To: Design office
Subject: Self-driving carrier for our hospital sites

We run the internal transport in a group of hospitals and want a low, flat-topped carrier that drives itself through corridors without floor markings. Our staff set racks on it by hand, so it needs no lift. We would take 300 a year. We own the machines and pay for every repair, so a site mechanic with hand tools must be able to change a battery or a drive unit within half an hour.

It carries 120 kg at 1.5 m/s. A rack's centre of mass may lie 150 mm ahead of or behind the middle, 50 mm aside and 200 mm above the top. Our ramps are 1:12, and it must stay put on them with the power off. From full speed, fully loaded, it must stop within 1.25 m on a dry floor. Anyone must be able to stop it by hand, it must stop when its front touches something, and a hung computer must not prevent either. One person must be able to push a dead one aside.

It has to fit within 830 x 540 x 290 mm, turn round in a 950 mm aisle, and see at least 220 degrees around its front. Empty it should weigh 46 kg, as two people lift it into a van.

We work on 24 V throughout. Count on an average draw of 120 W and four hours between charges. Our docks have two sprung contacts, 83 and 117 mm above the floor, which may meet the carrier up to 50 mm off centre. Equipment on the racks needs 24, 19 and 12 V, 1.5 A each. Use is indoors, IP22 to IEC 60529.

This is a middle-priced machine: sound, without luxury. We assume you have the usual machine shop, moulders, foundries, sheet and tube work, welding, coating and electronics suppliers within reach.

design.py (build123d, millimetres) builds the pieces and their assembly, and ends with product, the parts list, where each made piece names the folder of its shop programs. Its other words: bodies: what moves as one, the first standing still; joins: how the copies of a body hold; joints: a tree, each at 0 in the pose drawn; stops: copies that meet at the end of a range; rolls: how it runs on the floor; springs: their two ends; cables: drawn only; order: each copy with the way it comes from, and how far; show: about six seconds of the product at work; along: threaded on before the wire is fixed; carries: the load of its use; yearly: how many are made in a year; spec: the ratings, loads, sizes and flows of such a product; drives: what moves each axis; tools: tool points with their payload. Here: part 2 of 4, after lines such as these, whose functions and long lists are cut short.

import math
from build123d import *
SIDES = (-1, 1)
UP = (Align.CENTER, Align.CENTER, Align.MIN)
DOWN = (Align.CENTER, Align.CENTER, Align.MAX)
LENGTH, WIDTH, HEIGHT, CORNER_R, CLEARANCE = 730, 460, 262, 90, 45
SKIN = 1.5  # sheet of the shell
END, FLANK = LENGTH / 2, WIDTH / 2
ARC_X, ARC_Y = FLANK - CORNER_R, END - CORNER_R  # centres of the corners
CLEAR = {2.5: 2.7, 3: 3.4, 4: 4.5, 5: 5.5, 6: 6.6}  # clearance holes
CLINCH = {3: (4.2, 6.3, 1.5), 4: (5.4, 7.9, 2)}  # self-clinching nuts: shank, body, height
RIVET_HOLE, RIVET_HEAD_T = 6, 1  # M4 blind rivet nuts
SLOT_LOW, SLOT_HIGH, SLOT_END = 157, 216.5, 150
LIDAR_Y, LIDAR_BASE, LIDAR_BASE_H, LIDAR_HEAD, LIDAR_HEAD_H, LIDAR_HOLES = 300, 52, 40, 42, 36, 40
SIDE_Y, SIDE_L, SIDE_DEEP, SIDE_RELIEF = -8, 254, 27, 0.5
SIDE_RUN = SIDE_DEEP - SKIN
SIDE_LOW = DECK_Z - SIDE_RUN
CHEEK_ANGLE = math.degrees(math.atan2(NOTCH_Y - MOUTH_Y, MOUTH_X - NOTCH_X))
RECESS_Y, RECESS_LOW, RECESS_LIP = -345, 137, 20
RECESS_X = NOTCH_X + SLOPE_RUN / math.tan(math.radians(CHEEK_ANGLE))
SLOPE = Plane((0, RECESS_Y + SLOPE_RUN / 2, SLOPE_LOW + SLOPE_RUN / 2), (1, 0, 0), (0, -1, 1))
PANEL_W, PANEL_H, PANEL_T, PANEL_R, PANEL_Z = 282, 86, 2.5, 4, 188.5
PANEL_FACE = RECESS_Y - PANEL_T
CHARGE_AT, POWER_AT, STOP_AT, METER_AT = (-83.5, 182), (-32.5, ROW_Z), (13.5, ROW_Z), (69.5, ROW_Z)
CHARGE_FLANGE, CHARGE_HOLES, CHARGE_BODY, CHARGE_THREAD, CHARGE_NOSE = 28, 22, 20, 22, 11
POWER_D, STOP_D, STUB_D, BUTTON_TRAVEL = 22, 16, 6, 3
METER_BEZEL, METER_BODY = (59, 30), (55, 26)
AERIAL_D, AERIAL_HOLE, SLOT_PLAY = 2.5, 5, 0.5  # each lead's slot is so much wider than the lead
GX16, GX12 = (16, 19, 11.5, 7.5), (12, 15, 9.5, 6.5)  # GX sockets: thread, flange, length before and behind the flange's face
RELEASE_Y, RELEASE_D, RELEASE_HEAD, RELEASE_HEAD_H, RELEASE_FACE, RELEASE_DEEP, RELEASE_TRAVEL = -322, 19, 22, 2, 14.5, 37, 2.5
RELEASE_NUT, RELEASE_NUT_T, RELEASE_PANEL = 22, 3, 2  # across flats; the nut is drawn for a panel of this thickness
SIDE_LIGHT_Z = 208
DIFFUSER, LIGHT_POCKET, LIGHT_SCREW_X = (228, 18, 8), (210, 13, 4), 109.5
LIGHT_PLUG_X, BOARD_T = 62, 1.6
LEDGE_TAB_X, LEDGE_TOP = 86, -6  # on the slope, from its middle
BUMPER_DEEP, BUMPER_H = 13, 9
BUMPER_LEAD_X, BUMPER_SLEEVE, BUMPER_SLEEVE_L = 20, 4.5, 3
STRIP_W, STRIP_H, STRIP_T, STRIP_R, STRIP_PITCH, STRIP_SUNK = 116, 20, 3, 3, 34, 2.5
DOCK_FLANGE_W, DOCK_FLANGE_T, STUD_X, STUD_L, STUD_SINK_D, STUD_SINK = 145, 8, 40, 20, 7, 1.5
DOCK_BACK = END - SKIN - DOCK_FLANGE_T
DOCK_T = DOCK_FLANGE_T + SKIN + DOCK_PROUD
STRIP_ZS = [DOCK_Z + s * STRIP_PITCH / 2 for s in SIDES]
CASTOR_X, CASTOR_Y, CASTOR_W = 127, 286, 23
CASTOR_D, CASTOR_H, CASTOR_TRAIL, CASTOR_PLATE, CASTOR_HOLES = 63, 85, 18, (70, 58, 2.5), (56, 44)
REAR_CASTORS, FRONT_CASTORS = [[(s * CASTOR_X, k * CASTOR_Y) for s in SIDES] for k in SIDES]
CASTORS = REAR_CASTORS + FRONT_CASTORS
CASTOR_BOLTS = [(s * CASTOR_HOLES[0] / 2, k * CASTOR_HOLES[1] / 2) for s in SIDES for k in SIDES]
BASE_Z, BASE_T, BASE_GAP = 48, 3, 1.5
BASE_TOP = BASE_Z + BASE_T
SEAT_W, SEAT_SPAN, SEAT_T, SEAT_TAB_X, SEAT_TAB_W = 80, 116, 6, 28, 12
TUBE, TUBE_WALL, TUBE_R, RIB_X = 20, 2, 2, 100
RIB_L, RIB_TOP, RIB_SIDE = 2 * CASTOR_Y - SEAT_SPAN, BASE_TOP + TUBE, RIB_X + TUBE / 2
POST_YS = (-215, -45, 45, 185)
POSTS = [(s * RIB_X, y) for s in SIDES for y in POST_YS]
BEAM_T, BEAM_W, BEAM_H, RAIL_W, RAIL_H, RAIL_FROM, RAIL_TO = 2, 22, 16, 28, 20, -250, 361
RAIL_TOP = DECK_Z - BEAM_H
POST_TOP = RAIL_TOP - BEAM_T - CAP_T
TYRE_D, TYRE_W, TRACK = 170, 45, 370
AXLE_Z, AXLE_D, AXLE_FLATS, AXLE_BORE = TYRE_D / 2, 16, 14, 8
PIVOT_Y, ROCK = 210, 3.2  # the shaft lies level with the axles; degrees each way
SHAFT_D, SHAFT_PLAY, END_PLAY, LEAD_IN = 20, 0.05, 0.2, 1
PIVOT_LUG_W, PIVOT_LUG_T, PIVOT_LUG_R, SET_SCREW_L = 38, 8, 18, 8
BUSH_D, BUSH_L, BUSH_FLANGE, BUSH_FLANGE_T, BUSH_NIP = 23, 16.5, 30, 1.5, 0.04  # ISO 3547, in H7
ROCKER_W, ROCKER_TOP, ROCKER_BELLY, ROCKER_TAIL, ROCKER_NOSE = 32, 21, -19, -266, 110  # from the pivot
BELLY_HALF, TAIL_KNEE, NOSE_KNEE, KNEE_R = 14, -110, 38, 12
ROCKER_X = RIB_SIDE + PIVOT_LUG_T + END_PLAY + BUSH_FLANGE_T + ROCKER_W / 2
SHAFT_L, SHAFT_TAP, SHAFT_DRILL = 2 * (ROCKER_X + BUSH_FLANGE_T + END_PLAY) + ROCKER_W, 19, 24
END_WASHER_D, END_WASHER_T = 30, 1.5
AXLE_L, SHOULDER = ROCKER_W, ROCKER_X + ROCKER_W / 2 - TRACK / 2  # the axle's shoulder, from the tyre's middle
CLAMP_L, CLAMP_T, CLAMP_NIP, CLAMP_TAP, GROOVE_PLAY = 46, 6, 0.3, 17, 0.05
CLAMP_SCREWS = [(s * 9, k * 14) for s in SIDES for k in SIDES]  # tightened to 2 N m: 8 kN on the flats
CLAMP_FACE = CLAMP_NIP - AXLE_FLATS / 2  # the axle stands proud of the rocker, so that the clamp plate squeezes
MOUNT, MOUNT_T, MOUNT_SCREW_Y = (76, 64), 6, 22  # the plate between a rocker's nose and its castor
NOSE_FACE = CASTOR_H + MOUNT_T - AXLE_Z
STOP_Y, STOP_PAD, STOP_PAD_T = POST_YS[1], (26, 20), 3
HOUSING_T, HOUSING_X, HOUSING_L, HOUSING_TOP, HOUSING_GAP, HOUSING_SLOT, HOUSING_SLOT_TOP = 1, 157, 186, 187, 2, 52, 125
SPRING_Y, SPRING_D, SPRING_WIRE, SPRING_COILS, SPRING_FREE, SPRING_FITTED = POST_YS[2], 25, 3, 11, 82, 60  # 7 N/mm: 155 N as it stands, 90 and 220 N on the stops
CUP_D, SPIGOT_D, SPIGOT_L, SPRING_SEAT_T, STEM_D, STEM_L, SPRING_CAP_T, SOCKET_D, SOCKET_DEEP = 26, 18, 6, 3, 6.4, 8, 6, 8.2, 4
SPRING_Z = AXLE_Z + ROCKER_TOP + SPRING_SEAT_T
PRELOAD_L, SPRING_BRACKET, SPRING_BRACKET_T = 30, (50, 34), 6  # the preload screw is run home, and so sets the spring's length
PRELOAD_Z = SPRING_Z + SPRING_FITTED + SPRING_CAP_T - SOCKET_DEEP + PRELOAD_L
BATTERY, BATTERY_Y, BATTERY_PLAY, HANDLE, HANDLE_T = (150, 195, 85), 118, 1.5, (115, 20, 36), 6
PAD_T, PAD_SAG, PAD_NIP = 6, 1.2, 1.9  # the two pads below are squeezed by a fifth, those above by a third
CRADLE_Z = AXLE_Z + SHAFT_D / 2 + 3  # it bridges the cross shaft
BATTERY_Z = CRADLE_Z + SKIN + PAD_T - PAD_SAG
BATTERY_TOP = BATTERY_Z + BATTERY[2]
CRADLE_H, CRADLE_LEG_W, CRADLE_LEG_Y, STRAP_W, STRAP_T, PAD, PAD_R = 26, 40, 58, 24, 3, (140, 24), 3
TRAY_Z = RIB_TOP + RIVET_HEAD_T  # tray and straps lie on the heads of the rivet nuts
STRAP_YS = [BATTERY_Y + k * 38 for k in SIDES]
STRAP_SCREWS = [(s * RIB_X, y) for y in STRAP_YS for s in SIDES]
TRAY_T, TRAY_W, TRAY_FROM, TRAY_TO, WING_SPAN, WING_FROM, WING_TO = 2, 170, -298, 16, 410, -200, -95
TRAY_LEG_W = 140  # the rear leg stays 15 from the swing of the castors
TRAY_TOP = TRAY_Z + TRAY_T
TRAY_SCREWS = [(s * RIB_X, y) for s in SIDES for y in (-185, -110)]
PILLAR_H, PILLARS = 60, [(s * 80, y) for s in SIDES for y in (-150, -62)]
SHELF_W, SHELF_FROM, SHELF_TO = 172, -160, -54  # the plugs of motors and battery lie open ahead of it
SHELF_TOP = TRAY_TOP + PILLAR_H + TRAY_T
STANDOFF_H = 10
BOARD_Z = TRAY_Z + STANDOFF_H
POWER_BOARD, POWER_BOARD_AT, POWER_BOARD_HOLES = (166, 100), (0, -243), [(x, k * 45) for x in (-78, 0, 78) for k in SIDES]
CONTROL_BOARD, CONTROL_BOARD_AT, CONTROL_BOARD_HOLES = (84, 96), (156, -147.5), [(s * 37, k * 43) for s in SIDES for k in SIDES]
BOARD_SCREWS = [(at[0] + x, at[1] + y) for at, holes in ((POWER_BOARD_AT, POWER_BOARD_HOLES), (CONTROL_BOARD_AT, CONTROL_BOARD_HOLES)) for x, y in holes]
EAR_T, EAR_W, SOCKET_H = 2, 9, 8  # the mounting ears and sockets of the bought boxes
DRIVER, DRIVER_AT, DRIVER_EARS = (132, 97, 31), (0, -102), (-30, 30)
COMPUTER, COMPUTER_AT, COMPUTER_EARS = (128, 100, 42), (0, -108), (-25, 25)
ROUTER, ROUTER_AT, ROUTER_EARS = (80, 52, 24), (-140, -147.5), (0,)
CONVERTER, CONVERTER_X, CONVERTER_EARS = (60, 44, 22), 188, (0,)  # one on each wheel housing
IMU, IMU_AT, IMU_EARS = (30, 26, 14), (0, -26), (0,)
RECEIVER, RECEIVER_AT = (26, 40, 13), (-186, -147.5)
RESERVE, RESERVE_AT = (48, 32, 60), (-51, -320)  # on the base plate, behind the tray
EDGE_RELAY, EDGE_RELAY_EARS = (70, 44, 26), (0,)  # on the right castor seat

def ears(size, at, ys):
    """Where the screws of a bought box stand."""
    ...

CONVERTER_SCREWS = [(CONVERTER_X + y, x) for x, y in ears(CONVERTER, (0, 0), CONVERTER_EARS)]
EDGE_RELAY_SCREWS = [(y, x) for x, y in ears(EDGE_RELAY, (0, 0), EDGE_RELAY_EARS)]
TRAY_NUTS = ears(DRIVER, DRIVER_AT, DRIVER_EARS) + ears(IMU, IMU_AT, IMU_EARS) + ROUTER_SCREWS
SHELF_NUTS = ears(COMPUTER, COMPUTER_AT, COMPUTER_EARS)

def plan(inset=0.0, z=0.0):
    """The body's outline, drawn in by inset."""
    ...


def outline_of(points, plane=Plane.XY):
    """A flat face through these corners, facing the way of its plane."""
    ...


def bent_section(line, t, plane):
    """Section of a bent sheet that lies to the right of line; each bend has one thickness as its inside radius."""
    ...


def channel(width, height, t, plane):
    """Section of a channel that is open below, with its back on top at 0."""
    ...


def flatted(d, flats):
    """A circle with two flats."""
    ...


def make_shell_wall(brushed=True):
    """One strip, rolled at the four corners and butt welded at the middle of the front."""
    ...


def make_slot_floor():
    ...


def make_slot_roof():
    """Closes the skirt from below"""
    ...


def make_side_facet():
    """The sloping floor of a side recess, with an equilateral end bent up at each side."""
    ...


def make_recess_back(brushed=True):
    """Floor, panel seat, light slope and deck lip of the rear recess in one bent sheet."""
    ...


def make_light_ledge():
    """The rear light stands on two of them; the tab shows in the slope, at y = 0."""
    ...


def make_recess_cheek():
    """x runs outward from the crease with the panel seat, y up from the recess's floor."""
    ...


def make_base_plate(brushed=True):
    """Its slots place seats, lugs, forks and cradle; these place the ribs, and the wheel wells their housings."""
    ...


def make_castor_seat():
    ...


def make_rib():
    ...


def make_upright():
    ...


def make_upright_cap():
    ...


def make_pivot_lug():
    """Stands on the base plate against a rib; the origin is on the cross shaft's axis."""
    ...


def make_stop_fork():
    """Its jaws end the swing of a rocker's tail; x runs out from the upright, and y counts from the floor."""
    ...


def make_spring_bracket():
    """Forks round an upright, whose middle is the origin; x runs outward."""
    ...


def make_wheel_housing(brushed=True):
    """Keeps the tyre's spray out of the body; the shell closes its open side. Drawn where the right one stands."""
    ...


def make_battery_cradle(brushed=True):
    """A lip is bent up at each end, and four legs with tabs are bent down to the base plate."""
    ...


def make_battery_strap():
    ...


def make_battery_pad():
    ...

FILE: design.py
def make_tray():
    """Is screwed to the ribs; a leg bent down at each of its four ends stands on the base plate."""
    low = BASE_TOP - TRAY_Z
    with BuildPart() as tray:
        extrude(bent_section([(TRAY_FROM, low), (TRAY_FROM, TRAY_T), (TRAY_TO, TRAY_T), (TRAY_TO, low)], TRAY_T, Plane.YZ), TRAY_W / 2, both=True)
        with Locations(*[(s * (TRAY_LEG_W + TRAY_W) / 2, TRAY_FROM, 0) for s in SIDES]):
            Box(TRAY_W, 5 * TRAY_T, HEIGHT, mode=Mode.SUBTRACT)
        extrude(channel(WING_SPAN, TRAY_T - low, TRAY_T, Plane((0, (WING_FROM + WING_TO) / 2, TRAY_T), (1, 0, 0), (0, -1, 0))), (WING_TO - WING_FROM) / 2, both=True)
        with BuildSketch():
            for places, d in ((TRAY_SCREWS + PILLARS, CLEAR[4]), (TRAY_NUTS, CLINCH[4][0]), (BOARD_SCREWS, CLINCH[3][0])):
                with Locations(*places):
                    Circle(d / 2)
        extrude(amount=TRAY_T, mode=Mode.SUBTRACT)
    return tray.part


def make_shelf():
    with BuildPart() as shelf:
        with BuildSketch():
            with Locations((0, (SHELF_FROM + SHELF_TO) / 2)):
                RectangleRounded(SHELF_W, SHELF_TO - SHELF_FROM, 4)
            for places, d in ((PILLARS, CLEAR[4]), (SHELF_NUTS, CLINCH[4][0])):
                with Locations(*places):
                    Circle(d / 2, mode=Mode.SUBTRACT)
        extrude(amount=TRAY_T)
    return shelf.part


# ---------------------------------------------------------------- rockers

def rocker_outline():
    """Seen from the side, about the pivot: x runs forward and y up."""
    with BuildSketch() as outline:
        Polygon((ROCKER_TAIL, CLAMP_FACE), (TAIL_KNEE, CLAMP_FACE), (-BELLY_HALF, ROCKER_BELLY), (BELLY_HALF, ROCKER_BELLY), (NOSE_KNEE, NOSE_FACE), (ROCKER_NOSE, NOSE_FACE),
                (ROCKER_NOSE, ROCKER_TOP), (ROCKER_TAIL, ROCKER_TOP), align=None)
        ends = outline.vertices().filter_by(lambda v: not ROCKER_TAIL + 1 < v.X < ROCKER_NOSE - 1)
        fillet(outline.vertices().filter_by(lambda v: ROCKER_TAIL + 1 < v.X < ROCKER_NOSE - 1), KNEE_R)
        fillet([outline.vertices().sort_by_distance(v)[0] for v in ends], 1)
    return outline.sketch


def make_rocker():
    """Lies on its side. Bore and axle groove are cut in the one piece, so that both wheels run square to the cross shaft."""
    under = Plane((-PIVOT_Y, CLAMP_FACE, ROCKER_W / 2), (0, 0, 1), (0, 1, 0))  # below the axle: x across, y forward, z up
    with BuildPart() as rocker:
        extrude(rocker_outline(), ROCKER_W)
        Hole(BUSH_D / 2)  # H7
        chamfer(rocker.edges().filter_by(GeomType.CIRCLE).filter_by(lambda e: abs(e.radius - BUSH_D / 2) < 0.01), LEAD_IN)
        with Locations(under):
            Box(ROCKER_W, AXLE_D + GROOVE_PLAY, AXLE_FLATS - CLAMP_NIP, align=UP, mode=Mode.SUBTRACT)  # the wheel's load bears on the groove's roof
            with Locations(*CLAMP_SCREWS):
                Cylinder(5 / 2, CLAMP_TAP, align=UP, mode=Mode.SUBTRACT)  # M5
                Cylinder(4.2 / 2, ROCKER_TOP - CLAMP_FACE, align=UP, mode=Mode.SUBTRACT)
            with Locations((0, SPRING_Y), *[(0, CASTOR_Y + k * MOUNT_SCREW_Y) for k in SIDES]):  # the spring seat's stem, and the castor mount's screws
                Cylinder(CLEAR[6] / 2, ROCKER_TOP - CLAMP_FACE, align=UP, mode=Mode.SUBTRACT)
    return rocker.part


def make_cross_shaft():
    with BuildPart() as shaft:
        Cylinder((SHAFT_D - SHAFT_PLAY) / 2, SHAFT_L, align=UP)
        chamfer(shaft.edges().filter_by(GeomType.CIRCLE), LEAD_IN)
        with Locations(Location(), Pos(0, 0, SHAFT_L) * Rot(180, 0, 0)):
            Cylinder(8 / 2, SHAFT_TAP, align=UP, mode=Mode.SUBTRACT)  # M8
            Cylinder(6.8 / 2, SHAFT_DRILL, align=UP, mode=Mode.SUBTRACT)
    return shaft.part


def make_clamp_plate():
    with BuildPart() as plate:
        with BuildSketch():
            RectangleRounded(ROCKER_W, CLAMP_L, 3)
            with Locations(*CLAMP_SCREWS):
                Circle(CLEAR[5] / 2, mode=Mode.SUBTRACT)
        extrude(amount=CLAMP_T)
    return plate.part


MOUNT_SCREWS = [(ROCKER_X - CASTOR_X, k * MOUNT_SCREW_Y) for k in SIDES]


def make_castor_mount():
    """The origin is on the castor's swivel axis, and x runs outward."""
    with BuildPart() as mount:
        with BuildSketch():
            RectangleRounded(*MOUNT, 6)
            with Locations(*CASTOR_BOLTS, *MOUNT_SCREWS):
                Circle(6 / 2, mode=Mode.SUBTRACT)  # M6
        extrude(amount=MOUNT_T)
    return mount.part


def make_stop_pad():
    with BuildPart() as pad:
        with BuildSketch():
            RectangleRounded(*STOP_PAD, PAD_R)
        extrude(amount=STOP_PAD_T)
    return pad.part


def spring_cup(thickness):
    """The spring bears on z = 0, round a spigot that points down."""
    with BuildPart() as cup:
        Cylinder(SPIGOT_D / 2, SPIGOT_L, align=DOWN)
        chamfer(cup.edges().sort_by(Axis.Z)[0], LEAD_IN)
        Cylinder(CUP_D / 2, thickness, align=UP)
    return cup.part


def make_spring_seat():
    """Its stem stands in the rocker."""
    with BuildPart() as seat:
        add(spring_cup(SPRING_SEAT_T))
        Cylinder(STEM_D / 2, SPRING_SEAT_T + STEM_L, align=UP)
        chamfer(seat.edges().sort_by(Axis.Z)[-1], LEAD_IN)
    return seat.part


def make_spring_cap():
    """The preload screw's tip stands in its socket."""
    with BuildPart() as cap:
        add(spring_cup(SPRING_CAP_T))
        with Locations((0, 0, SPRING_CAP_T)):
            Hole(SOCKET_D / 2, SOCKET_DEEP)
    return cap.part


def make_rocker_spring():
    return ring(SPRING_D, SPRING_D - 2 * SPRING_WIRE, SPRING_FITTED)


def ring(outside, bore, height, z=0.0):
    with BuildPart() as part:
        with BuildSketch(Plane.XY.offset(z)):
            Circle(outside / 2)
            Circle(bore / 2, mode=Mode.SUBTRACT)
        extrude(amount=height)
    return part.part


# ---------------------------------------------------------------- circuit boards

def bare_board(size, holes, d):
    with BuildPart() as board:
        with BuildSketch():
            RectangleRounded(*size[:2], 2)
            with Locations(*holes):
                Circle(d / 2, mode=Mode.SUBTRACT)
        extrude(amount=BOARD_T)
    return board.part


LIGHT_BOARD_HOLES = [(s * LIGHT_SCREW_X, 0) for s in SIDES]


def make_power_board():
    return bare_board(POWER_BOARD, POWER_BOARD_HOLES, 3.2)


def make_control_board():
    return bare_board(CONTROL_BOARD, CONTROL_BOARD_HOLES, 3.2)


def make_light_board():
    return bare_board(DIFFUSER, LIGHT_BOARD_HOLES, 2.7)


# ---------------------------------------------------------------- hub motor, bought; z runs outward from the tyre's middle

RIM_R, IRON_R, MAGNET_R, STATOR_R, YOKE_R, RIM_HALF, STACK_HALF, COVER_T = 70, 65.5, 62.5, 62, 43, 17, 12, 4
SLOTS, POLES, HUB_D = 27, 30, 26
TOOTH_W, SHOE_T, SLOT_MOUTH, SLOT_LINER = 7, 2.5, 3, 0.2  # each tooth carries 16 turns, in star, and the magnets are N38SH
INNER_BEARING, INNER_BEARING_Z = (20, 37, 9), -23  # 6904-2RS
OUTER_BEARING, OUTER_BEARING_Z = (15, 32, 9), 25  # 6002-2RS
SEAL, SEAL_Z = (20, 32, 5), -29
BRAKE_R, BRAKE_BORE_R, BRAKE_Z, BRAKE_PLATE_T, BRAKE_AIR, BRAKE_POST_R, CUP_R = 46, 22.5, 20, 3, 0.1, 28, 52
BRAKE_DISC_T = 2  # two discs and a plate between them: four faces, which 191 N of springs press to 9 N m at a friction of 0.3


def turned(profile):
    """A solid of revolution about z from its (radius, z) corners."""
    with BuildPart() as part:
        revolve(outline_of(profile, Plane.XZ), Axis.Z)
    return part.part


def make_motor_axle():
    end, inner, outer = SHOULDER - AXLE_L, INNER_BEARING_Z + INNER_BEARING[2], OUTER_BEARING_Z + OUTER_BEARING[2]
    with BuildPart() as axle:
        add(turned([(0, end), (AXLE_D / 2 - LEAD_IN, end), (AXLE_D / 2, end + LEAD_IN), (AXLE_D / 2, SHOULDER), (INNER_BEARING[0] / 2, SHOULDER), (INNER_BEARING[0] / 2, inner),
                    (HUB_D / 2 - 1, inner), (HUB_D / 2 - 1, OUTER_BEARING_Z - 1), (9, OUTER_BEARING_Z - 1), (9, OUTER_BEARING_Z), (OUTER_BEARING[0] / 2, OUTER_BEARING_Z), (OUTER_BEARING[0] / 2, outer), (0, outer)]))
        with Locations(*[(0, s * (AXLE_FLATS + AXLE_D) / 2, end) for s in SIDES]):  # the flats that take the torque
            Box(AXLE_D, AXLE_D, AXLE_L, align=UP, mode=Mode.SUBTRACT)
        with Locations((0, 0, end)):  # the cable's way
            Cylinder(AXLE_BORE / 2, -end - 5, align=UP, mode=Mode.SUBTRACT)
        with Locations(Pos(0, 0, -9) * Rot(0, 90, 0)):
            Cylinder(AXLE_BORE / 2 - 0.5, HUB_D, align=UP, mode=Mode.SUBTRACT)
    return axle.part


def stator_slots(inset=0.0):
    """The rooms between the parallel teeth, from the yoke to the shoes, drawn in by inset."""
    with BuildSketch() as slots:
        Circle(STATOR_R - SHOE_T - inset)
        Circle(YOKE_R + inset, mode=Mode.SUBTRACT)
        with PolarLocations((YOKE_R + STATOR_R) / 2, SLOTS, start_angle=180 / SLOTS):
            Rectangle(STATOR_R - YOKE_R + TOOTH_W, TOOTH_W + 2 * inset, mode=Mode.SUBTRACT)
    return slots.sketch


def make_motor_stator():
    """Each slot opens to the air gap, so that the magnets' flux runs through the coils and the winding needle gets in."""
    with BuildPart() as stator:
        with BuildSketch():
            Circle(STATOR_R)
            add(stator_slots(), mode=Mode.SUBTRACT)
            with PolarLocations(STATOR_R, SLOTS):
                Rectangle(4 * SHOE_T, SLOT_MOUTH, mode=Mode.SUBTRACT)
            Circle(YOKE_R - 4, mode=Mode.SUBTRACT)
        extrude(amount=STACK_HALF, both=True)
        add(ring(2 * YOKE_R, HUB_D - 2, 3, -1.5))  # spider
        add(ring(HUB_D + 6, HUB_D - 2, 10, -4))
    return stator.part


def make_motor_winding():
    with BuildPart() as winding:
        extrude(stator_slots(SLOT_LINER), STACK_HALF, both=True)
        for z in (-STACK_HALF - 3.5, STACK_HALF):  # end turns
            add(ring(2 * STATOR_R - 4, 2 * YOKE_R + 4, 3.5, z))
    return winding.part


def make_encoder_reader():
    with BuildPart() as reader:
        with Locations((-27, 0, -1.5)):
            Box(14, 18, 11, align=DOWN)
    return reader.part


def make_encoder_ring():
    return ring(60, 48, 4, -RIM_HALF)


def make_motor_magnets():
    with BuildPart() as magnets:
        add(ring(2 * IRON_R, 2 * MAGNET_R, 2 * STACK_HALF, -STACK_HALF))
        with PolarLocations(MAGNET_R, POLES):
            Box(4, 1, 2 * STACK_HALF, mode=Mode.SUBTRACT)
    return magnets.part


def make_motor_rim():
    return ring(2 * RIM_R, 2 * IRON_R, 2 * RIM_HALF, -RIM_HALF)


def cover_screws(z, way):
    return [Pos(0, 0, z) * at * Rot(90 - 90 * way, 0, 0) for at in PolarLocations((RIM_R + IRON_R) / 2 - 0.5, 6).local_locations]


def make_motor_inner_cover():
    face, seat = -RIM_HALF - COVER_T, INNER_BEARING_Z + INNER_BEARING[2]
    with BuildPart() as cover:
        add(turned([(RIM_R, -RIM_HALF), (RIM_R, face), (26, face), (22, SEAL_Z), (SEAL[1] / 2, SEAL_Z), (SEAL[1] / 2, INNER_BEARING_Z), (INNER_BEARING[1] / 2, INNER_BEARING_Z), (INNER_BEARING[1] / 2, seat), (24, seat), (24, -RIM_HALF)]))
        with Locations(*cover_screws(face, -1)):
            Cylinder(2.5, 1.4, align=UP)
    return cover.part


def make_motor_outer_cover():
    """A cup over the brake."""
    face, floor = RIM_HALF + COVER_T, OUTER_BEARING_Z + OUTER_BEARING[2]
    with BuildPart() as cover:
        add(turned([(RIM_R, RIM_HALF), (RIM_R, face), (CUP_R + 4, face), (CUP_R + 2, floor + 3), (0, floor + 3), (0, floor + 1), (13, floor + 1), (13, floor), (OUTER_BEARING[1] / 2, floor),
                    (OUTER_BEARING[1] / 2, OUTER_BEARING_Z), (20, OUTER_BEARING_Z), (21, floor), (CUP_R, floor), (CUP_R, RIM_HALF)]))
        with Locations(*cover_screws(face, 1)):
            Cylinder(2.5, 1.4, align=UP)
    return cover.part


def brake_layer(k):
    """Where the stack's layers begin: the first disc (0), the middle plate, the second disc and the end plate (3)."""
    return BRAKE_Z + BRAKE_PLATE_T + BRAKE_AIR + k * (BRAKE_DISC_T + BRAKE_AIR)


def brake_plate(z, thickness=BRAKE_PLATE_T):
    return ring(2 * BRAKE_R, 2 * BRAKE_BORE_R, thickness, z)


def sliding_plate(z, thickness):
    with BuildPart() as plate:
        add(brake_plate(z, thickness))
        with PolarLocations(BRAKE_POST_R, 3):
            Hole(3.05)
    return plate.part


def make_brake_magnet():
    """Keyed to the axle; three posts carry its end plate."""
    bore, end = HUB_D / 2 - 1, brake_layer(3)
    with BuildPart() as magnet:
        add(turned([(bore, 6), (YOKE_R - 5, 6), (YOKE_R - 5, RIM_HALF), (BRAKE_R, RIM_HALF), (BRAKE_R, BRAKE_Z), (bore, BRAKE_Z)]))
        with Locations((0, 0, BRAKE_Z)):
            with PolarLocations(BRAKE_POST_R, 3):
                Cylinder(3, end - BRAKE_Z, align=UP)
        add(brake_plate(end))
    return magnet.part


def make_brake_armature():
    """Without current, the springs press it and the discs against the end plate."""
    return sliding_plate(BRAKE_Z, BRAKE_PLATE_T)


def make_brake_middle_plate():
    return sliding_plate(brake_layer(1), BRAKE_DISC_T)


def make_brake_disc():
    return ring(2 * CUP_R, 2 * BRAKE_POST_R + 10, BRAKE_DISC_T)


def make_tyre():
    with BuildPart() as tyre:
        add(ring(TYRE_D, 2 * RIM_R, TYRE_W, -TYRE_W / 2))
        fillet(tyre.edges().filter_by(GeomType.CIRCLE).filter_by(lambda e: e.radius > RIM_R + 1), 7)
        for z in (-8, 6):  # tread grooves
            add(ring(TYRE_D + 2, TYRE_D - 4, 2, z), mode=Mode.SUBTRACT)
    return tyre.part


def bearing_ring(size, z, inner):
    bore, outside, width = size
    split_at = bore + (outside - bore) / 3
    return ring(split_at, bore, width, z) if inner else ring(outside, split_at + 0.1, width, z)


def make_motor_seal():
    bore, outside, width = SEAL
    return turned([(outside / 2, SEAL_Z), (outside / 2, SEAL_Z + width), (outside / 2 - 1.5, SEAL_Z + width), (outside / 2 - 1.5, SEAL_Z + 1.5), (bore / 2 + 2, SEAL_Z + 1.5),
                   (bore / 2 + 1.5, SEAL_Z + 4), (bore / 2, SEAL_Z + 4), (bore / 2, SEAL_Z + 3), (bore / 2 + 1, SEAL_Z)])


# ---------------------------------------------------------------- castor, bought; the plate's top is z = 0 and the wheel trails to +y

CASTOR_AXLE = Pos(0, CASTOR_TRAIL, CASTOR_D / 2 - CASTOR_H) * Rot(0, 90, 0)
CASTOR_HUB, CASTOR_RACE, CASTOR_CROWN, CASTOR_PIN = 27, 46, -11.5, 8


def make_castor_plate():
    t = CASTOR_PLATE[2]
    with BuildPart() as plate:
        with BuildSketch():
            RectangleRounded(*CASTOR_PLATE[:2], 6)
            with Locations(*CASTOR_BOLTS):
                Circle(CLEAR[6] / 2, mode=Mode.SUBTRACT)
        extrude(amount=-t)
        under = CASTOR_CROWN - t - 0.1  # upper race, and the king pin riveted under the fork
        add(turned([(0, -t), (17, -t), (21, -6.9), (5, -6.9), (5, under), (7.5, under), (5, under - 2.5), (0, under - 2.5)]))
    return plate.part


def make_castor_fork():
    t = CASTOR_PLATE[2]
    with BuildPart() as fork:
        extrude(channel(CASTOR_HUB + 2 * t, CASTOR_H, t, Plane((0, 0, CASTOR_CROWN), (1, 0, 0), (0, -1, 0))), CASTOR_D, both=True)
        axle = CASTOR_D / 2 - CASTOR_H
        flank = [(-CASTOR_RACE / 2, CASTOR_CROWN), (CASTOR_RACE / 2, CASTOR_CROWN), (CASTOR_TRAIL + 10, axle - 3), (CASTOR_TRAIL + 4, axle - 10), (CASTOR_TRAIL - 7, axle - 8), (-CASTOR_RACE / 2, CASTOR_CROWN - 9)]
        extrude(outline_of(flank, Plane.YZ), CASTOR_D, both=True, mode=Mode.INTERSECT)
        with Locations((0, 0, CASTOR_CROWN)):  # lower race
            Cone(CASTOR_RACE / 2, 21, 4.5, align=UP)
            Cylinder(5.1, 20, mode=Mode.SUBTRACT)
        with Locations(CASTOR_AXLE):
            Cylinder(CASTOR_PIN / 2, CASTOR_HUB + 2 * t)
            with Locations(*[(0, 0, s * (CASTOR_HUB / 2 + t + 1.5)) for s in SIDES]):
                Cylinder(6.5, 3)
    return fork.part


def make_castor_wheel():
    r, w = CASTOR_D / 2, CASTOR_W / 2
    with BuildPart() as wheel:
        with BuildSketch(Plane.XZ):
            with BuildLine():
                ThreePointArc((r - 6, -w), (r, 0), (r - 6, w))  # crowned tread
                half = [(r - 6, w), (20, w), (19, w - 3), (10, w - 3), (9, CASTOR_HUB / 2 - 0.2), (CASTOR_PIN / 2 + 0.05, CASTOR_HUB / 2 - 0.2)]
                Polyline(*half, *[(x, -z) for x, z in half[::-1]])
            make_face()
        revolve(axis=Axis.Z)
    return wheel.part


# ---------------------------------------------------------------- panel fittings, bought; the panel's face is z = 0

STOP_HEAD, STOP_RISE, STOP_COLLAR, STOP_DEEP, POWER_DEEP, METER_DEEP, CHARGE_DEEP, STUB_DEEP = 31, 16, 3, 36, 37, 22, 18, 16


def make_stop_body():
    with BuildPart() as body:
        Cylinder(22 / 2, STOP_COLLAR, align=UP)
        Cylinder(STOP_D / 2, 12, align=DOWN)
        Box(11, 11, STOP_DEEP - 6, align=DOWN)  # two contacts
        with Locations((0, 0, 6 - STOP_DEEP)):
            with GridLocations(6, 6, 2, 2):
                Box(0.5, 2.8, 6, align=DOWN)
        with Locations((0, 0, STOP_COLLAR)):
            Hole(10.1 / 2, 6 + BUTTON_TRAVEL)
    return body.part


def make_stop_head():
    with BuildPart() as head:
        low = STOP_COLLAR + BUTTON_TRAVEL
        with Locations((0, 0, low)):
            Cylinder(STOP_HEAD / 2, STOP_RISE - low, align=UP)
        fillet(head.edges().group_by(Axis.Z)[-1], 2)
        chamfer(head.edges().group_by(Axis.Z)[0], 2)
        with Locations((0, 0, STOP_COLLAR - 6)):
            Cylinder(10 / 2, 10, align=UP)
        with BuildSketch(Plane.XY.offset(STOP_RISE)):  # arrows for the twist release
            for angle in (100, 220, 340):
                SlotArc(CenterArc((0, 0), 10.5, angle + 10, 75), 2)
                with Locations(Rot(0, 0, angle + 8) * Pos(10.5, 0) * Rot(0, 0, 30)):
                    RegularPolygon(2.8, 3)
        extrude(amount=-0.5, mode=Mode.SUBTRACT)
    return head.part


def make_power_body():
    with BuildPart() as body:
        Cylinder(25 / 2, 2.2, align=UP)
        chamfer(body.edges().sort_by(Axis.Z)[-1], 0.8)
        Cylinder(POWER_D / 2, 16, align=DOWN)
        Cylinder(POWER_D / 2 - 1, POWER_DEEP - 7, align=DOWN)
        with Locations(*[(x, y, 7 - POWER_DEEP) for x, y in ((-5.5, 0), (0, 0), (5.5, 0), (0, -5.5), (0, 5.5))]):
            Box(0.5, 2.8, 7, align=DOWN)
        with Locations((0, 0, 2.2)):
            CounterBoreHole(13.6 / 2, 17.5 / 2, 1.5, 2.5 + BUTTON_TRAVEL)
    return body.part


def make_power_light():
    return ring(17.5, 13.6, 1.5, 0.7)


def make_power_button():
    with BuildPart() as button:
        with Locations((0, 0, -0.3)):
            Cylinder(13.5 / 2, 2.8, align=UP)
        fillet(button.edges().sort_by(Axis.Z)[-1], 0.25)
    return button.part


def make_release_body():
    with BuildPart() as body:
        Cylinder(RELEASE_HEAD / 2, RELEASE_HEAD_H, align=UP)
        chamfer(body.edges().sort_by(Axis.Z)[-1], 0.8)
        Cylinder(RELEASE_D / 2, 16, align=DOWN)
        Cylinder(RELEASE_D / 2 - 1, RELEASE_DEEP - 7, align=DOWN)
        with Locations((0, 0, 7 - RELEASE_DEEP)):
            with GridLocations(4.75, 0, 3, 1):
                Box(0.5, 2.8, 7, align=DOWN)
        with Locations((0, 0, RELEASE_HEAD_H)):
            Hole(RELEASE_FACE / 2 + 0.1, 2.5 + RELEASE_TRAVEL)
    return body.part


def make_release_button():
    with BuildPart() as button:
        with Locations((0, 0, RELEASE_HEAD_H - 2.5)):
            Cylinder(RELEASE_FACE / 2, 2.8, align=UP)
        fillet(button.edges().sort_by(Axis.Z)[-1], 0.25)
    return button.part


def make_release_nut():
    with BuildPart() as nut:
        with BuildSketch(Plane.XY.offset(-RELEASE_PANEL)):
            RegularPolygon(RELEASE_NUT / 2, 6, major_radius=False)
            Circle(RELEASE_D / 2 + 0.04, mode=Mode.SUBTRACT)
        extrude(amount=-RELEASE_NUT_T)
    return nut.part


def make_meter_case():
    with BuildPart() as case:
        with BuildSketch():
            RectangleRounded(*METER_BEZEL, 3)
        extrude(amount=3)
        chamfer(case.edges().group_by(Axis.Z)[-1], 0.6)
        with BuildSketch(Plane.XY.offset(3)):  # the bevel round the window
            Rectangle(49, 23.5)
        with BuildSketch(Plane.XY.offset(1.5)):
            Rectangle(45, 21)
        loft(mode=Mode.SUBTRACT)
        with Locations((0, 0, 1.5)):
            Box(45, 21, 1, align=DOWN, mode=Mode.SUBTRACT)
        Box(*METER_BODY, METER_DEEP, align=DOWN)
        for s in SIDES:  # a barbed arm at each end snaps behind the panel
            x = s * METER_BODY[0] / 2
            with Locations((x - s * 2, 0, 0)):
                Box(1.6, 12, METER_DEEP - 3, align=DOWN, mode=Mode.SUBTRACT)
            extrude(outline_of([(x, -PANEL_T), (x + s * 0.8, -PANEL_T), (x, -PANEL_T - 5)], Plane.XZ), 4, both=True)
    return case.part


def make_meter_window():
    with BuildPart() as window:
        with Locations((0, 0, 0.5)):
            Box(45, 21, 1, align=UP)
    return window.part


def make_charge_socket():
    with BuildPart() as socket:
        with BuildSketch():
            RectangleRounded(CHARGE_FLANGE, CHARGE_FLANGE, 3)
            with GridLocations(CHARGE_HOLES, CHARGE_HOLES, 2, 2):
                Circle(CLEAR[2.5] / 2, mode=Mode.SUBTRACT)
        extrude(amount=2)
        Cylinder(CHARGE_THREAD / 2, CHARGE_NOSE, align=UP)
        Cylinder(CHARGE_BODY / 2, CHARGE_DEEP, align=DOWN)
        with Locations((0, 0, CHARGE_NOSE)):
            with GridLocations(7, 0, 2, 1):
                Hole(1.5, 9)
    return socket.part


def make_charge_cap():
    with BuildPart() as cap:
        with Locations((0, 0, 4)):
            Cylinder(26.5 / 2, 9, align=UP)
        fillet(cap.edges().sort_by(Axis.Z)[-1], 1)
        with PolarLocations(15, 10):  # finger grips
            Cylinder(2.6, 30, mode=Mode.SUBTRACT)
        Cylinder(CHARGE_THREAD / 2, CHARGE_NOSE, align=UP, mode=Mode.SUBTRACT)
        with Locations((0, 0, 13)):  # the tether's rivet
            Cylinder(2.5, 2, align=UP)
    return cap.part


def make_antenna_stub():
    """The radiator stands in the plastic cap, outside the panel; the shank behind it is the screened feed-through."""
    with BuildPart() as stub:
        Cylinder(15 / 2, 14, align=UP)
        fillet(stub.edges().sort_by(Axis.Z)[-1], 0.5)
        Cylinder(STUB_D / 2, STUB_DEEP, align=DOWN)
    return stub.part


def gx_socket(series, contacts):
    """With female contacts, so that nothing live can be touched; the bracket's back lies on the flange at z = 0."""
    d, flange, front, back = series
    r = d / 2
    with BuildPart() as socket:
        add(turned([(0, -back), (r, -back), (r, -2.5), (flange / 2, -2.5), (flange / 2, 0), (r, 0), (r, front), (r - 1.3, front), (r - 1.3, 1), (r - 2.3, 1), (r - 2.3, front - 1.5), (0, front - 1.5)]))
        with Locations(*[Pos(0, 0, -back - 4.5) * at for at in contacts]):  # solder cups
            Cylinder(0.7, 5, align=UP)
        with Locations(*[Pos(0, 0, front - 1.5) * at for at in contacts]):
            Hole(0.55, 7)
        with Locations((0, r - 1.2, 1)):  # key
            Box(1.6, 1.4, front - 2.5, align=UP)
    return socket.part


def make_accessory_socket():
    return gx_socket(GX16, [Location(), *PolarLocations(3.8, 5).local_locations])


def make_service_socket():
    return gx_socket(GX12, PolarLocations(2.7, 3).local_locations)


def make_grommet():
    """Slit along one side, so that it opens over a lead that has its plugs on."""
    half = [(1.5, 1.5), (3.2, 1.5), (4, 0.7), (4, 0), (AERIAL_HOLE / 2, 0)]
    with BuildPart() as grommet:
        add(turned([*half, *[(r, -SKIN - z) for r, z in half[::-1]]]))
        Box(0.2, AERIAL_HOLE, 4 * SKIN, align=(Align.CENTER, Align.MIN, Align.CENTER), mode=Mode.SUBTRACT)
    return grommet.part


def strain_relief(lead_d, hole, flats, head, head_h, length):
    """Two hinged halves close round the lead and snap into the hole; the head lies on z = 0."""
    r, tail = hole / 2, head_h - length
    with BuildPart() as bushing:
        add(turned([(0, 0), (r - 0.1, 0), (r - 0.1, -SKIN), (r + 0.5, -SKIN), (r - 0.9, tail), (0, tail)]))
        Box(2 * hole, flats - 0.2, length, align=DOWN, mode=Mode.INTERSECT)
        extrude(flatted(head, flats + 2.4), head_h)
        fillet(bushing.faces().sort_by(Axis.Z)[-1].edges(), 0.8)
        Hole(lead_d / 2)
        Box(2 * head, 0.3, length, align=DOWN, mode=Mode.SUBTRACT)  # the halves part here; one side of the head is their hinge
        Box(head, 0.3, head_h, align=(Align.MAX, Align.CENTER, Align.MIN), mode=Mode.SUBTRACT)
    return bushing.part


def cable_clip(width, height, rise, mouth, facing=0):
    """Self-adhesive, on z = 0; the cable runs along y, and snaps in through a mouth that faces away from the foot (0) or along x (-90)"""
    with BuildPart() as clip:
        Box(16, 16, 1.5, align=UP)
        fillet(clip.edges().filter_by(Axis.Z), 2)
        with BuildSketch(Plane.XZ):
            RectangleRounded(width + 2.4, rise + height / 2 + 1.2, 3, align=(Align.CENTER, Align.MIN))
            with Locations((0, rise)):
                RectangleRounded(width, height, 2, mode=Mode.SUBTRACT)
                Rectangle(mouth, width, rotation=facing, align=(Align.CENTER, Align.MIN), mode=Mode.SUBTRACT)
        extrude(amount=3, both=True)
    return clip.part


# ---------------------------------------------------------------- sensors and boxes, bought

def make_bumper():
    with BuildPart() as bumper:
        extrude(plan(-BUMPER_DEEP), BUMPER_H)
        fillet(bumper.edges().filter_by(Plane.XY), BUMPER_H / 2 - 0.5)
        extrude(plan(), BUMPER_H, mode=Mode.SUBTRACT)
        split(bisect_by=Plane.XZ.offset(-ARC_Y), keep=Keep.BOTTOM)
        with BuildSketch(Plane.XY.offset(2.5)):  # the switching chamber
            add(plan(3 - BUMPER_DEEP))
            add(plan(-4), mode=Mode.SUBTRACT)
            with Locations((0, ARC_Y + 8)):
                Rectangle(2 * WIDTH, LENGTH, align=(Align.CENTER, Align.MIN), mode=Mode.INTERSECT)
        extrude(amount=BUMPER_H - 5, mode=Mode.SUBTRACT)
        with Locations(Pos(BUMPER_LEAD_X, END, BUMPER_H / 2) * Rot(90, 0, 0)):  # a moulded sleeve takes its lead through the wall
            Cylinder(BUMPER_SLEEVE / 2, BUMPER_SLEEVE_L, align=UP)
    return bumper.part

def make_lidar_base():
    """Hangs from z = 0."""
    with BuildPart() as base:
        with BuildSketch():
            RectangleRounded(LIDAR_BASE, LIDAR_BASE, 5)
        extrude(amount=8 - LIDAR_BASE_H)
        Cylinder(LIDAR_BASE / 2, LIDAR_BASE_H, align=DOWN)
        with GridLocations(LIDAR_HOLES, LIDAR_HOLES, 2, 2):
            Hole(3 / 2, 7)  # M3
        with Locations(*[Pos(s * 10, -LIDAR_BASE / 2, -11) * Rot(90, 0, 0) for s in SIDES]):  # power and Ethernet sockets
            Cylinder(5, SOCKET_H, align=UP)
    return base.part


def make_lidar_head():
    with BuildPart() as head:
        with Locations((0, 0, -LIDAR_BASE_H - LIDAR_HEAD_H)):
            Cone(LIDAR_HEAD / 2 - 1, LIDAR_HEAD / 2, LIDAR_HEAD_H, align=UP)
        fillet(head.edges().filter_by(GeomType.CIRCLE).sort_by(Axis.Z)[0], 3)
    return head.part


FACING = {"up": Rot(0, 0, 0), "front": Rot(-90, 0, 0), "rear": Rot(90, 0, 0)}
DRIVER_SOCKETS = {"left": ("front", -44, 15), "right": ("front", 44, 15), "stop": ("rear", 8, 15), "supply": ("rear", 30, 15), "can": ("rear", 55, 15)}
COMPUTER_SOCKETS = {"router": ("rear", -16, 14), "lidar": ("rear", 4, 14), "supply": ("rear", 24, 14), "serial": ("rear", 48, 14)}
ROUTER_SOCKETS = {"lan": ("up", -28, -14), "supply": ("up", -28, 14), "main": ("up", 26, 14), "diversity": ("up", 26, -14)}
CONVERTER_SOCKETS = {"lead": ("front", 0, 11)}
IMU_SOCKETS = {"lead": ("up", 0, 0)}
RECEIVER_SOCKETS = {"aerial": ("up", 0, -10), "lead": ("up", 0, 10)}
RESERVE_SOCKETS = {"lead": ("up", 0, 0)}
EDGE_RELAY_SOCKETS = {"edge": ("up", 24, 11), "signal": ("up", 24, -6), "contacts": ("up", 0, 11)}
BATTERY_SOCKETS = {"lead": ("rear", -60, 72)}


def socket_at(size, socket):
    """Where a socket stands on its box: on top at x, y, or on an end at x, z."""
    face, a, b = socket
    return Pos(*{"up": (a, b, size[2]), "front": (a, size[1] / 2, b), "rear": (a, -size[1] / 2, b)}[face]) * FACING[face]


def boxed_unit(size, ear_ys, sockets, fins=0):
    """A bought box with mounting ears, cooling fins and keyed sockets"""
    with BuildPart() as unit:
        Box(*size, align=UP)
        fillet(unit.edges().filter_by(Axis.Z), 3)
        if ear_ys:
            Box(size[0] + 2 * EAR_W, max(ear_ys) - min(ear_ys) + 16, EAR_T, align=UP)
            with Locations(*ears(size, (0, 0), ear_ys)):
                Hole(CLEAR[4] / 2)
        if fins:
            with Locations((0, 0, size[2])):
                with GridLocations(size[0] / (fins + 1), 0, fins, 1):
                    Box(size[0] / (fins + 1) / 2, size[1], 6, align=DOWN, mode=Mode.SUBTRACT)
        with Locations(*[socket_at(size, s) for s in sockets.values()]):
            Box(13, 9, SOCKET_H, align=UP)
            with Locations((0, 5, 0)):  # key and latch
                Box(3, 2, SOCKET_H - 2, align=UP)
    return unit.part


def make_battery():
    """A handle is moulded on the pack's lid"""
    length, width, rise = HANDLE
    with BuildPart() as battery:
        add(boxed_unit(BATTERY, (), BATTERY_SOCKETS))
        extrude(channel(length, rise, HANDLE_T, Plane((0, 0, BATTERY[2] + rise), (1, 0, 0), (0, -1, 0))), width / 2, both=True)
    return battery.part


def make_ring_terminal():
    with BuildPart() as terminal:
        with BuildSketch():
            Circle(8.5 / 2)
            Rectangle(9, 4, align=(Align.MIN, Align.CENTER))
            Circle(4.3 / 2, mode=Mode.SUBTRACT)
        extrude(amount=0.8)
        with Locations(Pos(7.8, 0, 2) * Rot(0, 90, 0)):
            Cylinder(4.9 / 2, 10.5, align=UP)
    return terminal.part


# ---------------------------------------------------------------- standard parts

CAP_HEAD = {3: (5.5, 2.5), 4: (7, 3), 5: (8.5, 4), 6: (10, 5), 8: (13, 6)}  # head, key
BUTTON_HEAD = {2.5: (4.7, 1.3, 1.5), 3: (5.7, 1.65, 2), 4: (7.6, 2.2, 2.5), 5: (9.5, 2.75, 3), 6: (10.5, 3.3, 4), 8: (14, 4.4, 5)}  # head, height, key
SUNK_KEY = {3: 2, 4: 2.5}


def socket_screw(head, d, length, key):
    """head: its outline from the axis at the top down to the shank."""
    with BuildPart() as screw:
        add(turned([*head, (d / 2, 0.1 * d - length), (0.4 * d, -length), (0, -length)]))
        with BuildSketch(Plane.XY.offset(head[0][1])):
            RegularPolygon(key / 2, 6, major_radius=False)
        extrude(amount=-0.4 * d, mode=Mode.SUBTRACT)
    return screw.part


def cap_screw(d, length):
    head, key = CAP_HEAD[d]
    return socket_screw([(0, d), (0.45 * head, d), (head / 2, 0.9 * d), (head / 2, 0), (d / 2, 0)], d, length, key)


def button_screw(d, length):
    head, height, key = BUTTON_HEAD[d]
    return socket_screw([(0, height), (0.24 * head, height), (0.38 * head, 0.68 * height), (head / 2, 0.18 * height), (head / 2, 0), (d / 2, 0)], d, length, key)


def sunk_screw(d, length):
    return socket_screw([(0, 0), (1.12 * d, 0), (d / 2, -0.62 * d)], d, length, SUNK_KEY[d])


def set_screw(d, length):
    return socket_screw([(0, 0), (d / 2, 0)], d, length, d / 2)


def hex_nut(d, flats, height):
    with BuildPart() as nut:
        with BuildSketch():
            RegularPolygon(flats / 2, 6, major_radius=False)
            Circle(d / 2, mode=Mode.SUBTRACT)
        extrude(amount=height)
    return nut.part


def clinch_nut(d):
    shank, body, height = CLINCH[d]
    return turned([(d / 2, -0.9), (shank / 2, -0.9), (shank / 2, 0), (body / 2, 0), (body / 2, height), (d / 2, height)])


def make_rivet_nut():
    body = RIVET_HOLE / 2 - 0.05
    return turned([(2.35, RIVET_HEAD_T), (4.5, RIVET_HEAD_T), (4.5, 0), (body, 0), (body, -9.6), (body - 0.4, -10), (2, -10), (2, -5.5), (2.35, -5.5)])


def make_bush():
    bore, seat, low = SHAFT_D / 2, (BUSH_D + BUSH_NIP) / 2, BUSH_FLANGE_T - BUSH_L
    return turned([(bore + 0.3, low), (seat - 0.2, low), (seat, low + 0.6), (seat, 0), (BUSH_FLANGE / 2, 0), (BUSH_FLANGE / 2, BUSH_FLANGE_T),
                   (bore + 0.8, BUSH_FLANGE_T), (bore, BUSH_FLANGE_T - 0.8), (bore, low + 0.3)])


def make_weld_stud():
    return turned([(0, 0), (2.75, 0), (2.75, 1), (2, 1), (2, STUD_L), (0, STUD_L)])


# ---------------------------------------------------------------- places

def on_rear(x, y, z):
    """Facing out of the rear."""
    return Pos(x, y, z) * Rot(90, 0, 0)


def on_front(x, y, z):
    """Facing forward."""
    return Pos(x, y, z) * Rot(-90, 0, 0)


def outward(side, x, y, z):
    """Facing out of this flank, with its own x along the robot and its y up."""
    return Plane((side * x, y, z), (0, side, 0), (side, 0, 0)).location


FLIP = Rot(180, 0, 0)
BOTH = [Rot(0, 0, 90 - 90 * s) for s in SIDES]  # turns what is drawn for the right side to the left, and leaves it
MOTORS = [outward(s, TRACK / 2, 0, AXLE_Z) for s in SIDES]
ROCKERS = [Plane.YZ.offset(s * ROCKER_X - ROCKER_W / 2).location * Pos(PIVOT_Y, AXLE_Z) for s in SIDES]
MOUNTS = [Pos(x, y, CASTOR_H) * turn for (x, y), turn in zip(FRONT_CASTORS, BOTH)]
AT_ROUTER_BOX = Pos(*ROUTER_AT, TRAY_TOP) * Rot(0, 0, 90)
CONVERTERS = [turn * Pos(CONVERTER_X, 0, HOUSING_TOP) * Rot(0, 0, 90) for turn in BOTH]
SPRINGS = [Pos(s * ROCKER_X, SPRING_Y, SPRING_Z) for s in SIDES]
ON_SEAT = Pos(*REAR_CASTORS[1], CASTOR_H + SEAT_T)
AT_EDGE_BOX = ON_SEAT * Rot(0, 0, 90)
AT_RELEASE = Pos(0, RELEASE_Y, BASE_Z) * FLIP
CHEEKS = [Pos(s * RECESS_X, RECESS_Y, RECESS_LOW) * Rot(0, 0, 90 - s * (90 + CHEEK_ANGLE)) * Rot(90, 0, 0) * Pos(0, 0, -s * SKIN / 2) for s in SIDES]
FACETS = [Plane((s * (FLANK - SIDE_DEEP + SIDE_RUN / 2), SIDE_Y, SIDE_LOW + SIDE_RUN / 2), (0, s, 0), (s, 0, 1)).location for s in SIDES]
LIGHTS = [SLOPE.location * Pos(0, LEDGE_TOP + DIFFUSER[1] / 2, -SKIN) * FLIP, *[Plane((s * (FLANK - SKIN), SIDE_Y, SIDE_LIGHT_Z), (0, -1, 0), (-s, 0, 0)).location for s in SIDES]]  # z points into the robot
LIGHT_BACK = DIFFUSER[2] + BOARD_T
STUDS = [(s * STUD_X, z) for z in STRIP_ZS for s in SIDES]
LUG_Y = DOCK_BACK - 0.8 - 3.2  # each cable lug lies between two nuts, so that no plastic carries its contact force
STRIP_Y = DOCK_BACK + DOCK_T - STRIP_SUNK
PADS = [(0, BATTERY_Y + k * CRADLE_LEG_Y, CRADLE_Z + SKIN) for k in SIDES] + [(0, y, BATTERY_TOP - PAD_NIP) for y in STRAP_YS]
AT_PANEL = {name: on_rear(x, PANEL_FACE, z) for name, (x, z) in dict(charge=CHARGE_AT, power=POWER_AT, stop=STOP_AT, meter=METER_AT).items()}
MOTOR_CLIP_X, MOTOR_CLIP_Y = 70, 4
LANE_Z, RAIL_Z = 118.5, RAIL_TOP - 11  # the looms run along the uprights and the right rail
CLIP_RISE, STACKED = 4.3, 2.5  # two leads lie one above the other in a clip
CLIP_SEATS = [(s, RIB_X - TUBE / 2, y, LANE_Z) for s in SIDES for y in POST_YS[2:]] + [(1, RIB_X - RAIL_W / 2, y, RAIL_Z) for y in (-130, 30, 170)]
LOOM_CLIPS = [Plane((s * x, y, z), (0, 0, 1), (-s, 0, 0)).location for s, x, y, z in CLIP_SEATS]  # their mouths face up


def copies(piece, places):
    return [place * piece for place in places]


if __name__ == "__main__":
    assembly = Compound(children=[
        Pos(0, 0, BASE_Z) * make_base_plate(),  # Base plate-1
        *copies(make_castor_seat(), [Pos(x, y, CASTOR_H + SEAT_T) for x, y in REAR_CASTORS]),  # Castor seat
        *copies(make_rib(), [Pos(s * RIB_X, 0, BASE_TOP + TUBE / 2) for s in SIDES]),  # Rib
        *copies(make_upright(), [Pos(x, y, RIB_TOP) for x, y in POSTS]),  # Upright
        *copies(make_upright_cap(), [Pos(x, y, POST_TOP) for x, y in POSTS]),  # Upright cap
        *copies(make_pivot_lug(), [outward(s, RIB_SIDE + PIVOT_LUG_T / 2, PIVOT_Y, AXLE_Z) for s in SIDES]),  # Pivot lug
        *copies(make_stop_fork(), [Pos(s * RIB_SIDE, STOP_Y) * turn * Rot(90, 0, 0) for s, turn in zip(SIDES, BOTH)]),  # Stop fork
        *copies(make_spring_bracket(), [Pos(s * RIB_X, SPRING_Y, PRELOAD_Z - SPRING_BRACKET_T) * turn for s, turn in zip(SIDES, BOTH)]),  # Spring bracket
        *copies(make_wheel_housing(), BOTH),  # Wheel housing
        *copies(clinch_nut(4), [turn * Pos(x, y, HOUSING_TOP - HOUSING_T) * FLIP for turn in BOTH for x, y in CONVERTER_SCREWS]),  # Converter nut
        *copies(make_rivet_nut(), [Pos(x, y, RIB_TOP) for x, y in TRAY_SCREWS + STRAP_SCREWS]),  # Rivet nut
        Pos(0, BATTERY_Y, CRADLE_Z) * make_battery_cradle(),  # Battery cradle-1
        AT_RELEASE * make_release_body(),  # Release button body-1
        AT_RELEASE * make_release_button(),  # Release button-1
        AT_RELEASE * Pos(0, 0, RELEASE_PANEL - BASE_T) * make_release_nut(),  # Release button nut-1

        *copies(make_castor_plate(), [Pos(x, y, CASTOR_H) for x, y in CASTORS]),  # Castor plate
        *copies(make_castor_fork(), [Pos(x, y, CASTOR_H) for x, y in CASTORS]),  # Castor fork
        *copies(make_castor_wheel(), [Pos(x, y, CASTOR_H) * CASTOR_AXLE for x, y in CASTORS]),  # Castor wheel
        *copies(button_screw(6, 10), [Pos(x + a, y + b, CASTOR_H - CASTOR_PLATE[2]) * FLIP for x, y in CASTORS for a, b in CASTOR_BOLTS]),  # Castor screw

        outward(-1, -SHAFT_L / 2, PIVOT_Y, AXLE_Z) * make_cross_shaft(),  # Cross shaft-1
        *copies(set_screw(4, SET_SCREW_L), [Pos(s * (RIB_SIDE + PIVOT_LUG_T / 2), PIVOT_Y, AXLE_Z + (SHAFT_D - SHAFT_PLAY) / 2 + SET_SCREW_L) for s in SIDES]),  # Shaft set screw
        *copies(ring(END_WASHER_D, 8.4, END_WASHER_T), [outward(s, SHAFT_L / 2, PIVOT_Y, AXLE_Z) for s in SIDES]),  # Shaft washer
        *copies(button_screw(8, 16), [outward(s, SHAFT_L / 2 + END_WASHER_T, PIVOT_Y, AXLE_Z) for s in SIDES]),  # Shaft screw
        *copies(make_rocker(), ROCKERS),  # Rocker
        *copies(make_bush(), [at * end for at in ROCKERS for end in (FLIP, Pos(0, 0, ROCKER_W))]),  # Bush
        *copies(make_stop_pad(), [Pos(s * ROCKER_X, STOP_Y, AXLE_Z + z) for s in SIDES for z in (CLAMP_FACE - STOP_PAD_T, ROCKER_TOP)]),  # Stop pad
        *copies(make_castor_mount(), MOUNTS),  # Castor mount
        *copies(cap_screw(6, 20), [at * Pos(x, y, AXLE_Z + ROCKER_TOP - CASTOR_H) for at in MOUNTS for x, y in MOUNT_SCREWS]),  # Mount screw
        *copies(make_clamp_plate(), [Pos(s * ROCKER_X, 0, AXLE_Z - AXLE_FLATS / 2 - CLAMP_T) for s in SIDES]),  # Clamp plate
        *copies(cap_screw(5, 20), [Pos(s * ROCKER_X + x, y, AXLE_Z - AXLE_FLATS / 2 - CLAMP_T) * FLIP for s in SIDES for x, y in CLAMP_SCREWS]),  # Clamp screw
        *copies(make_spring_seat(), [at * FLIP for at in SPRINGS]),  # Spring seat
        *copies(make_rocker_spring(), SPRINGS),  # Rocker spring
        *copies(make_spring_cap(), [at * Pos(0, 0, SPRING_FITTED) for at in SPRINGS]),  # Spring cap
        *copies(cap_screw(8, PRELOAD_L), [Pos(s * ROCKER_X, SPRING_Y, PRELOAD_Z) for s in SIDES]),  # Preload screw

        *copies(make_motor_axle(), MOTORS),  # Motor axle
        *copies(make_motor_stator(), MOTORS),  # Motor stator
        *copies(make_motor_winding(), MOTORS),  # Motor winding
        *copies(make_encoder_reader(), MOTORS),  # Encoder reader
        *copies(bearing_ring(INNER_BEARING, INNER_BEARING_Z, True), MOTORS),  # Inboard bearing inner ring
        *copies(bearing_ring(OUTER_BEARING, OUTER_BEARING_Z, True), MOTORS),  # Outboard bearing inner ring
        *copies(bearing_ring(INNER_BEARING, INNER_BEARING_Z, False), MOTORS),  # Inboard bearing outer ring
        *copies(bearing_ring(OUTER_BEARING, OUTER_BEARING_Z, False), MOTORS),  # Outboard bearing outer ring
        *copies(make_motor_rim(), MOTORS),  # Motor rotor
        *copies(make_motor_magnets(), MOTORS),  # Motor magnets
        *copies(make_motor_inner_cover(), MOTORS),  # Motor inner cover
        *copies(make_motor_outer_cover(), MOTORS),  # Motor outer cover
        *copies(make_encoder_ring(), MOTORS),  # Encoder ring
        *copies(make_motor_seal(), MOTORS),  # Motor seal
        *copies(make_brake_magnet(), MOTORS),  # Brake magnet
        *copies(make_brake_armature(), MOTORS),  # Brake armature
        *copies(make_brake_middle_plate(), MOTORS),  # Brake middle plate
        *copies(make_brake_disc(), [at * Pos(0, 0, brake_layer(k)) for at in MOTORS for k in (0, 2)]),  # Brake disc
        *copies(make_tyre(), MOTORS),  # Tyre

        Pos(0, 0, TRAY_Z) * make_tray(),  # Tray-1
        Pos(0, 0, SHELF_TOP - TRAY_T) * make_shelf(),  # Shelf-1
        *copies(clinch_nut(4), [Pos(x, y, TRAY_Z) * FLIP for x, y in TRAY_NUTS] + [Pos(x, y, SHELF_TOP - TRAY_T) * FLIP for x, y in SHELF_NUTS]),  # Tray nut
        *copies(ring(CLINCH[3][0], 3, STANDOFF_H), [Pos(x, y, TRAY_Z) for x, y in BOARD_SCREWS]),  # Board standoff
        *copies(hex_nut(4, 7, PILLAR_H), [Pos(x, y, TRAY_TOP) for x, y in PILLARS]),  # Shelf pillar
        *copies(button_screw(4, 8), [Pos(x, y, TRAY_Z) * FLIP for x, y in PILLARS] + [Pos(x, y, SHELF_TOP) for x, y in PILLARS]),  # Pillar screw
        Pos(*DRIVER_AT, TRAY_TOP) * boxed_unit(DRIVER, DRIVER_EARS, DRIVER_SOCKETS, 13),  # Servo driver-1
        Pos(*IMU_AT, TRAY_TOP) * boxed_unit(IMU, IMU_EARS, IMU_SOCKETS),  # Inertial unit-1
        CONVERTERS[0] * boxed_unit(CONVERTER, CONVERTER_EARS, CONVERTER_SOCKETS),  # Converter 12 V-1
        CONVERTERS[1] * boxed_unit(CONVERTER, CONVERTER_EARS, CONVERTER_SOCKETS),  # Converter 19 V-1
        *copies(button_screw(4, 8), [turn * Pos(x, y, HOUSING_TOP + EAR_T) for turn in BOTH for x, y in CONVERTER_SCREWS]),  # Converter screw
        Pos(*COMPUTER_AT, SHELF_TOP) * boxed_unit(COMPUTER, COMPUTER_EARS, COMPUTER_SOCKETS, 15),  # Computer-1
        AT_ROUTER_BOX * boxed_unit(ROUTER, ROUTER_EARS, ROUTER_SOCKETS),  # Router-1
        Pos(*RECEIVER_AT, TRAY_TOP) * boxed_unit(RECEIVER, (), RECEIVER_SOCKETS),  # Handset receiver-1
        Pos(*RESERVE_AT, BASE_TOP) * boxed_unit(RESERVE, (), RESERVE_SOCKETS),  # Reserve pack-1
        AT_EDGE_BOX * boxed_unit(EDGE_RELAY, EDGE_RELAY_EARS, EDGE_RELAY_SOCKETS),  # Edge relay-1
        *copies(button_screw(4, 8), [ON_SEAT * Pos(x, y, EAR_T) for x, y in EDGE_RELAY_SCREWS]),  # Edge relay screw
        *copies(button_screw(4, 8), [Pos(x, y, TRAY_TOP + EAR_T) for x, y in TRAY_NUTS] + [Pos(x, y, SHELF_TOP + EAR_T) for x, y in SHELF_NUTS]),  # Unit screw
        Pos(*POWER_BOARD_AT, BOARD_Z) * make_power_board(),  # Power board-1
        Pos(*CONTROL_BOARD_AT, BOARD_Z) * make_control_board(),  # Control board-1
        *copies(button_screw(3, 8), [Pos(x, y, BOARD_Z + BOARD_T) for x, y in BOARD_SCREWS]),  # Board screw
        *copies(button_screw(4, 16), [Pos(x, y, TRAY_TOP) for x, y in TRAY_SCREWS]),  # Tray screw

        *copies(make_battery_pad(), [Pos(*at) for at in PADS]),  # Battery pad
        Pos(0, BATTERY_Y, BATTERY_Z) * make_battery(),  # Battery-1
        *copies(make_battery_strap(), [Pos(0, y, TRAY_Z) for y in STRAP_YS]),  # Battery strap
        *copies(button_screw(4, 16), [Pos(x, y, TRAY_Z + STRAP_T) for x, y in STRAP_SCREWS]),  # Strap screw
        *copies(cable_clip(7.4, 7.4, DRIVER_SOCKETS["left"][2], 5.5), [Pos(s * MOTOR_CLIP_X, MOTOR_CLIP_Y, TRAY_TOP) * Rot(0, 0, 90) for s in SIDES]),  # Motor lead clip
        *copies(cable_clip(11, 5.5, CLIP_RISE, 3, -90), LOOM_CLIPS),  # Loom clip

        Location() * make_shell_wall(),  # Shell wall-1
        Pos(0, 0, SLOT_LOW - SKIN) * make_slot_floor(),  # Slot floor-1
        Pos(0, 0, SLOT_HIGH) * make_slot_roof(),  # Slot roof-1
        *copies(make_side_facet(), FACETS),  # Side facet
        Location() * make_recess_back(),  # Recess back-1
        *copies(make_light_ledge(), [SLOPE.location * Pos(s * LEDGE_TAB_X, LEDGE_TOP - SKIN) * Rot(-90, 0, 0) for s in SIDES]),  # Light ledge
        *copies(make_recess_cheek(), CHEEKS),  # Recess cheek
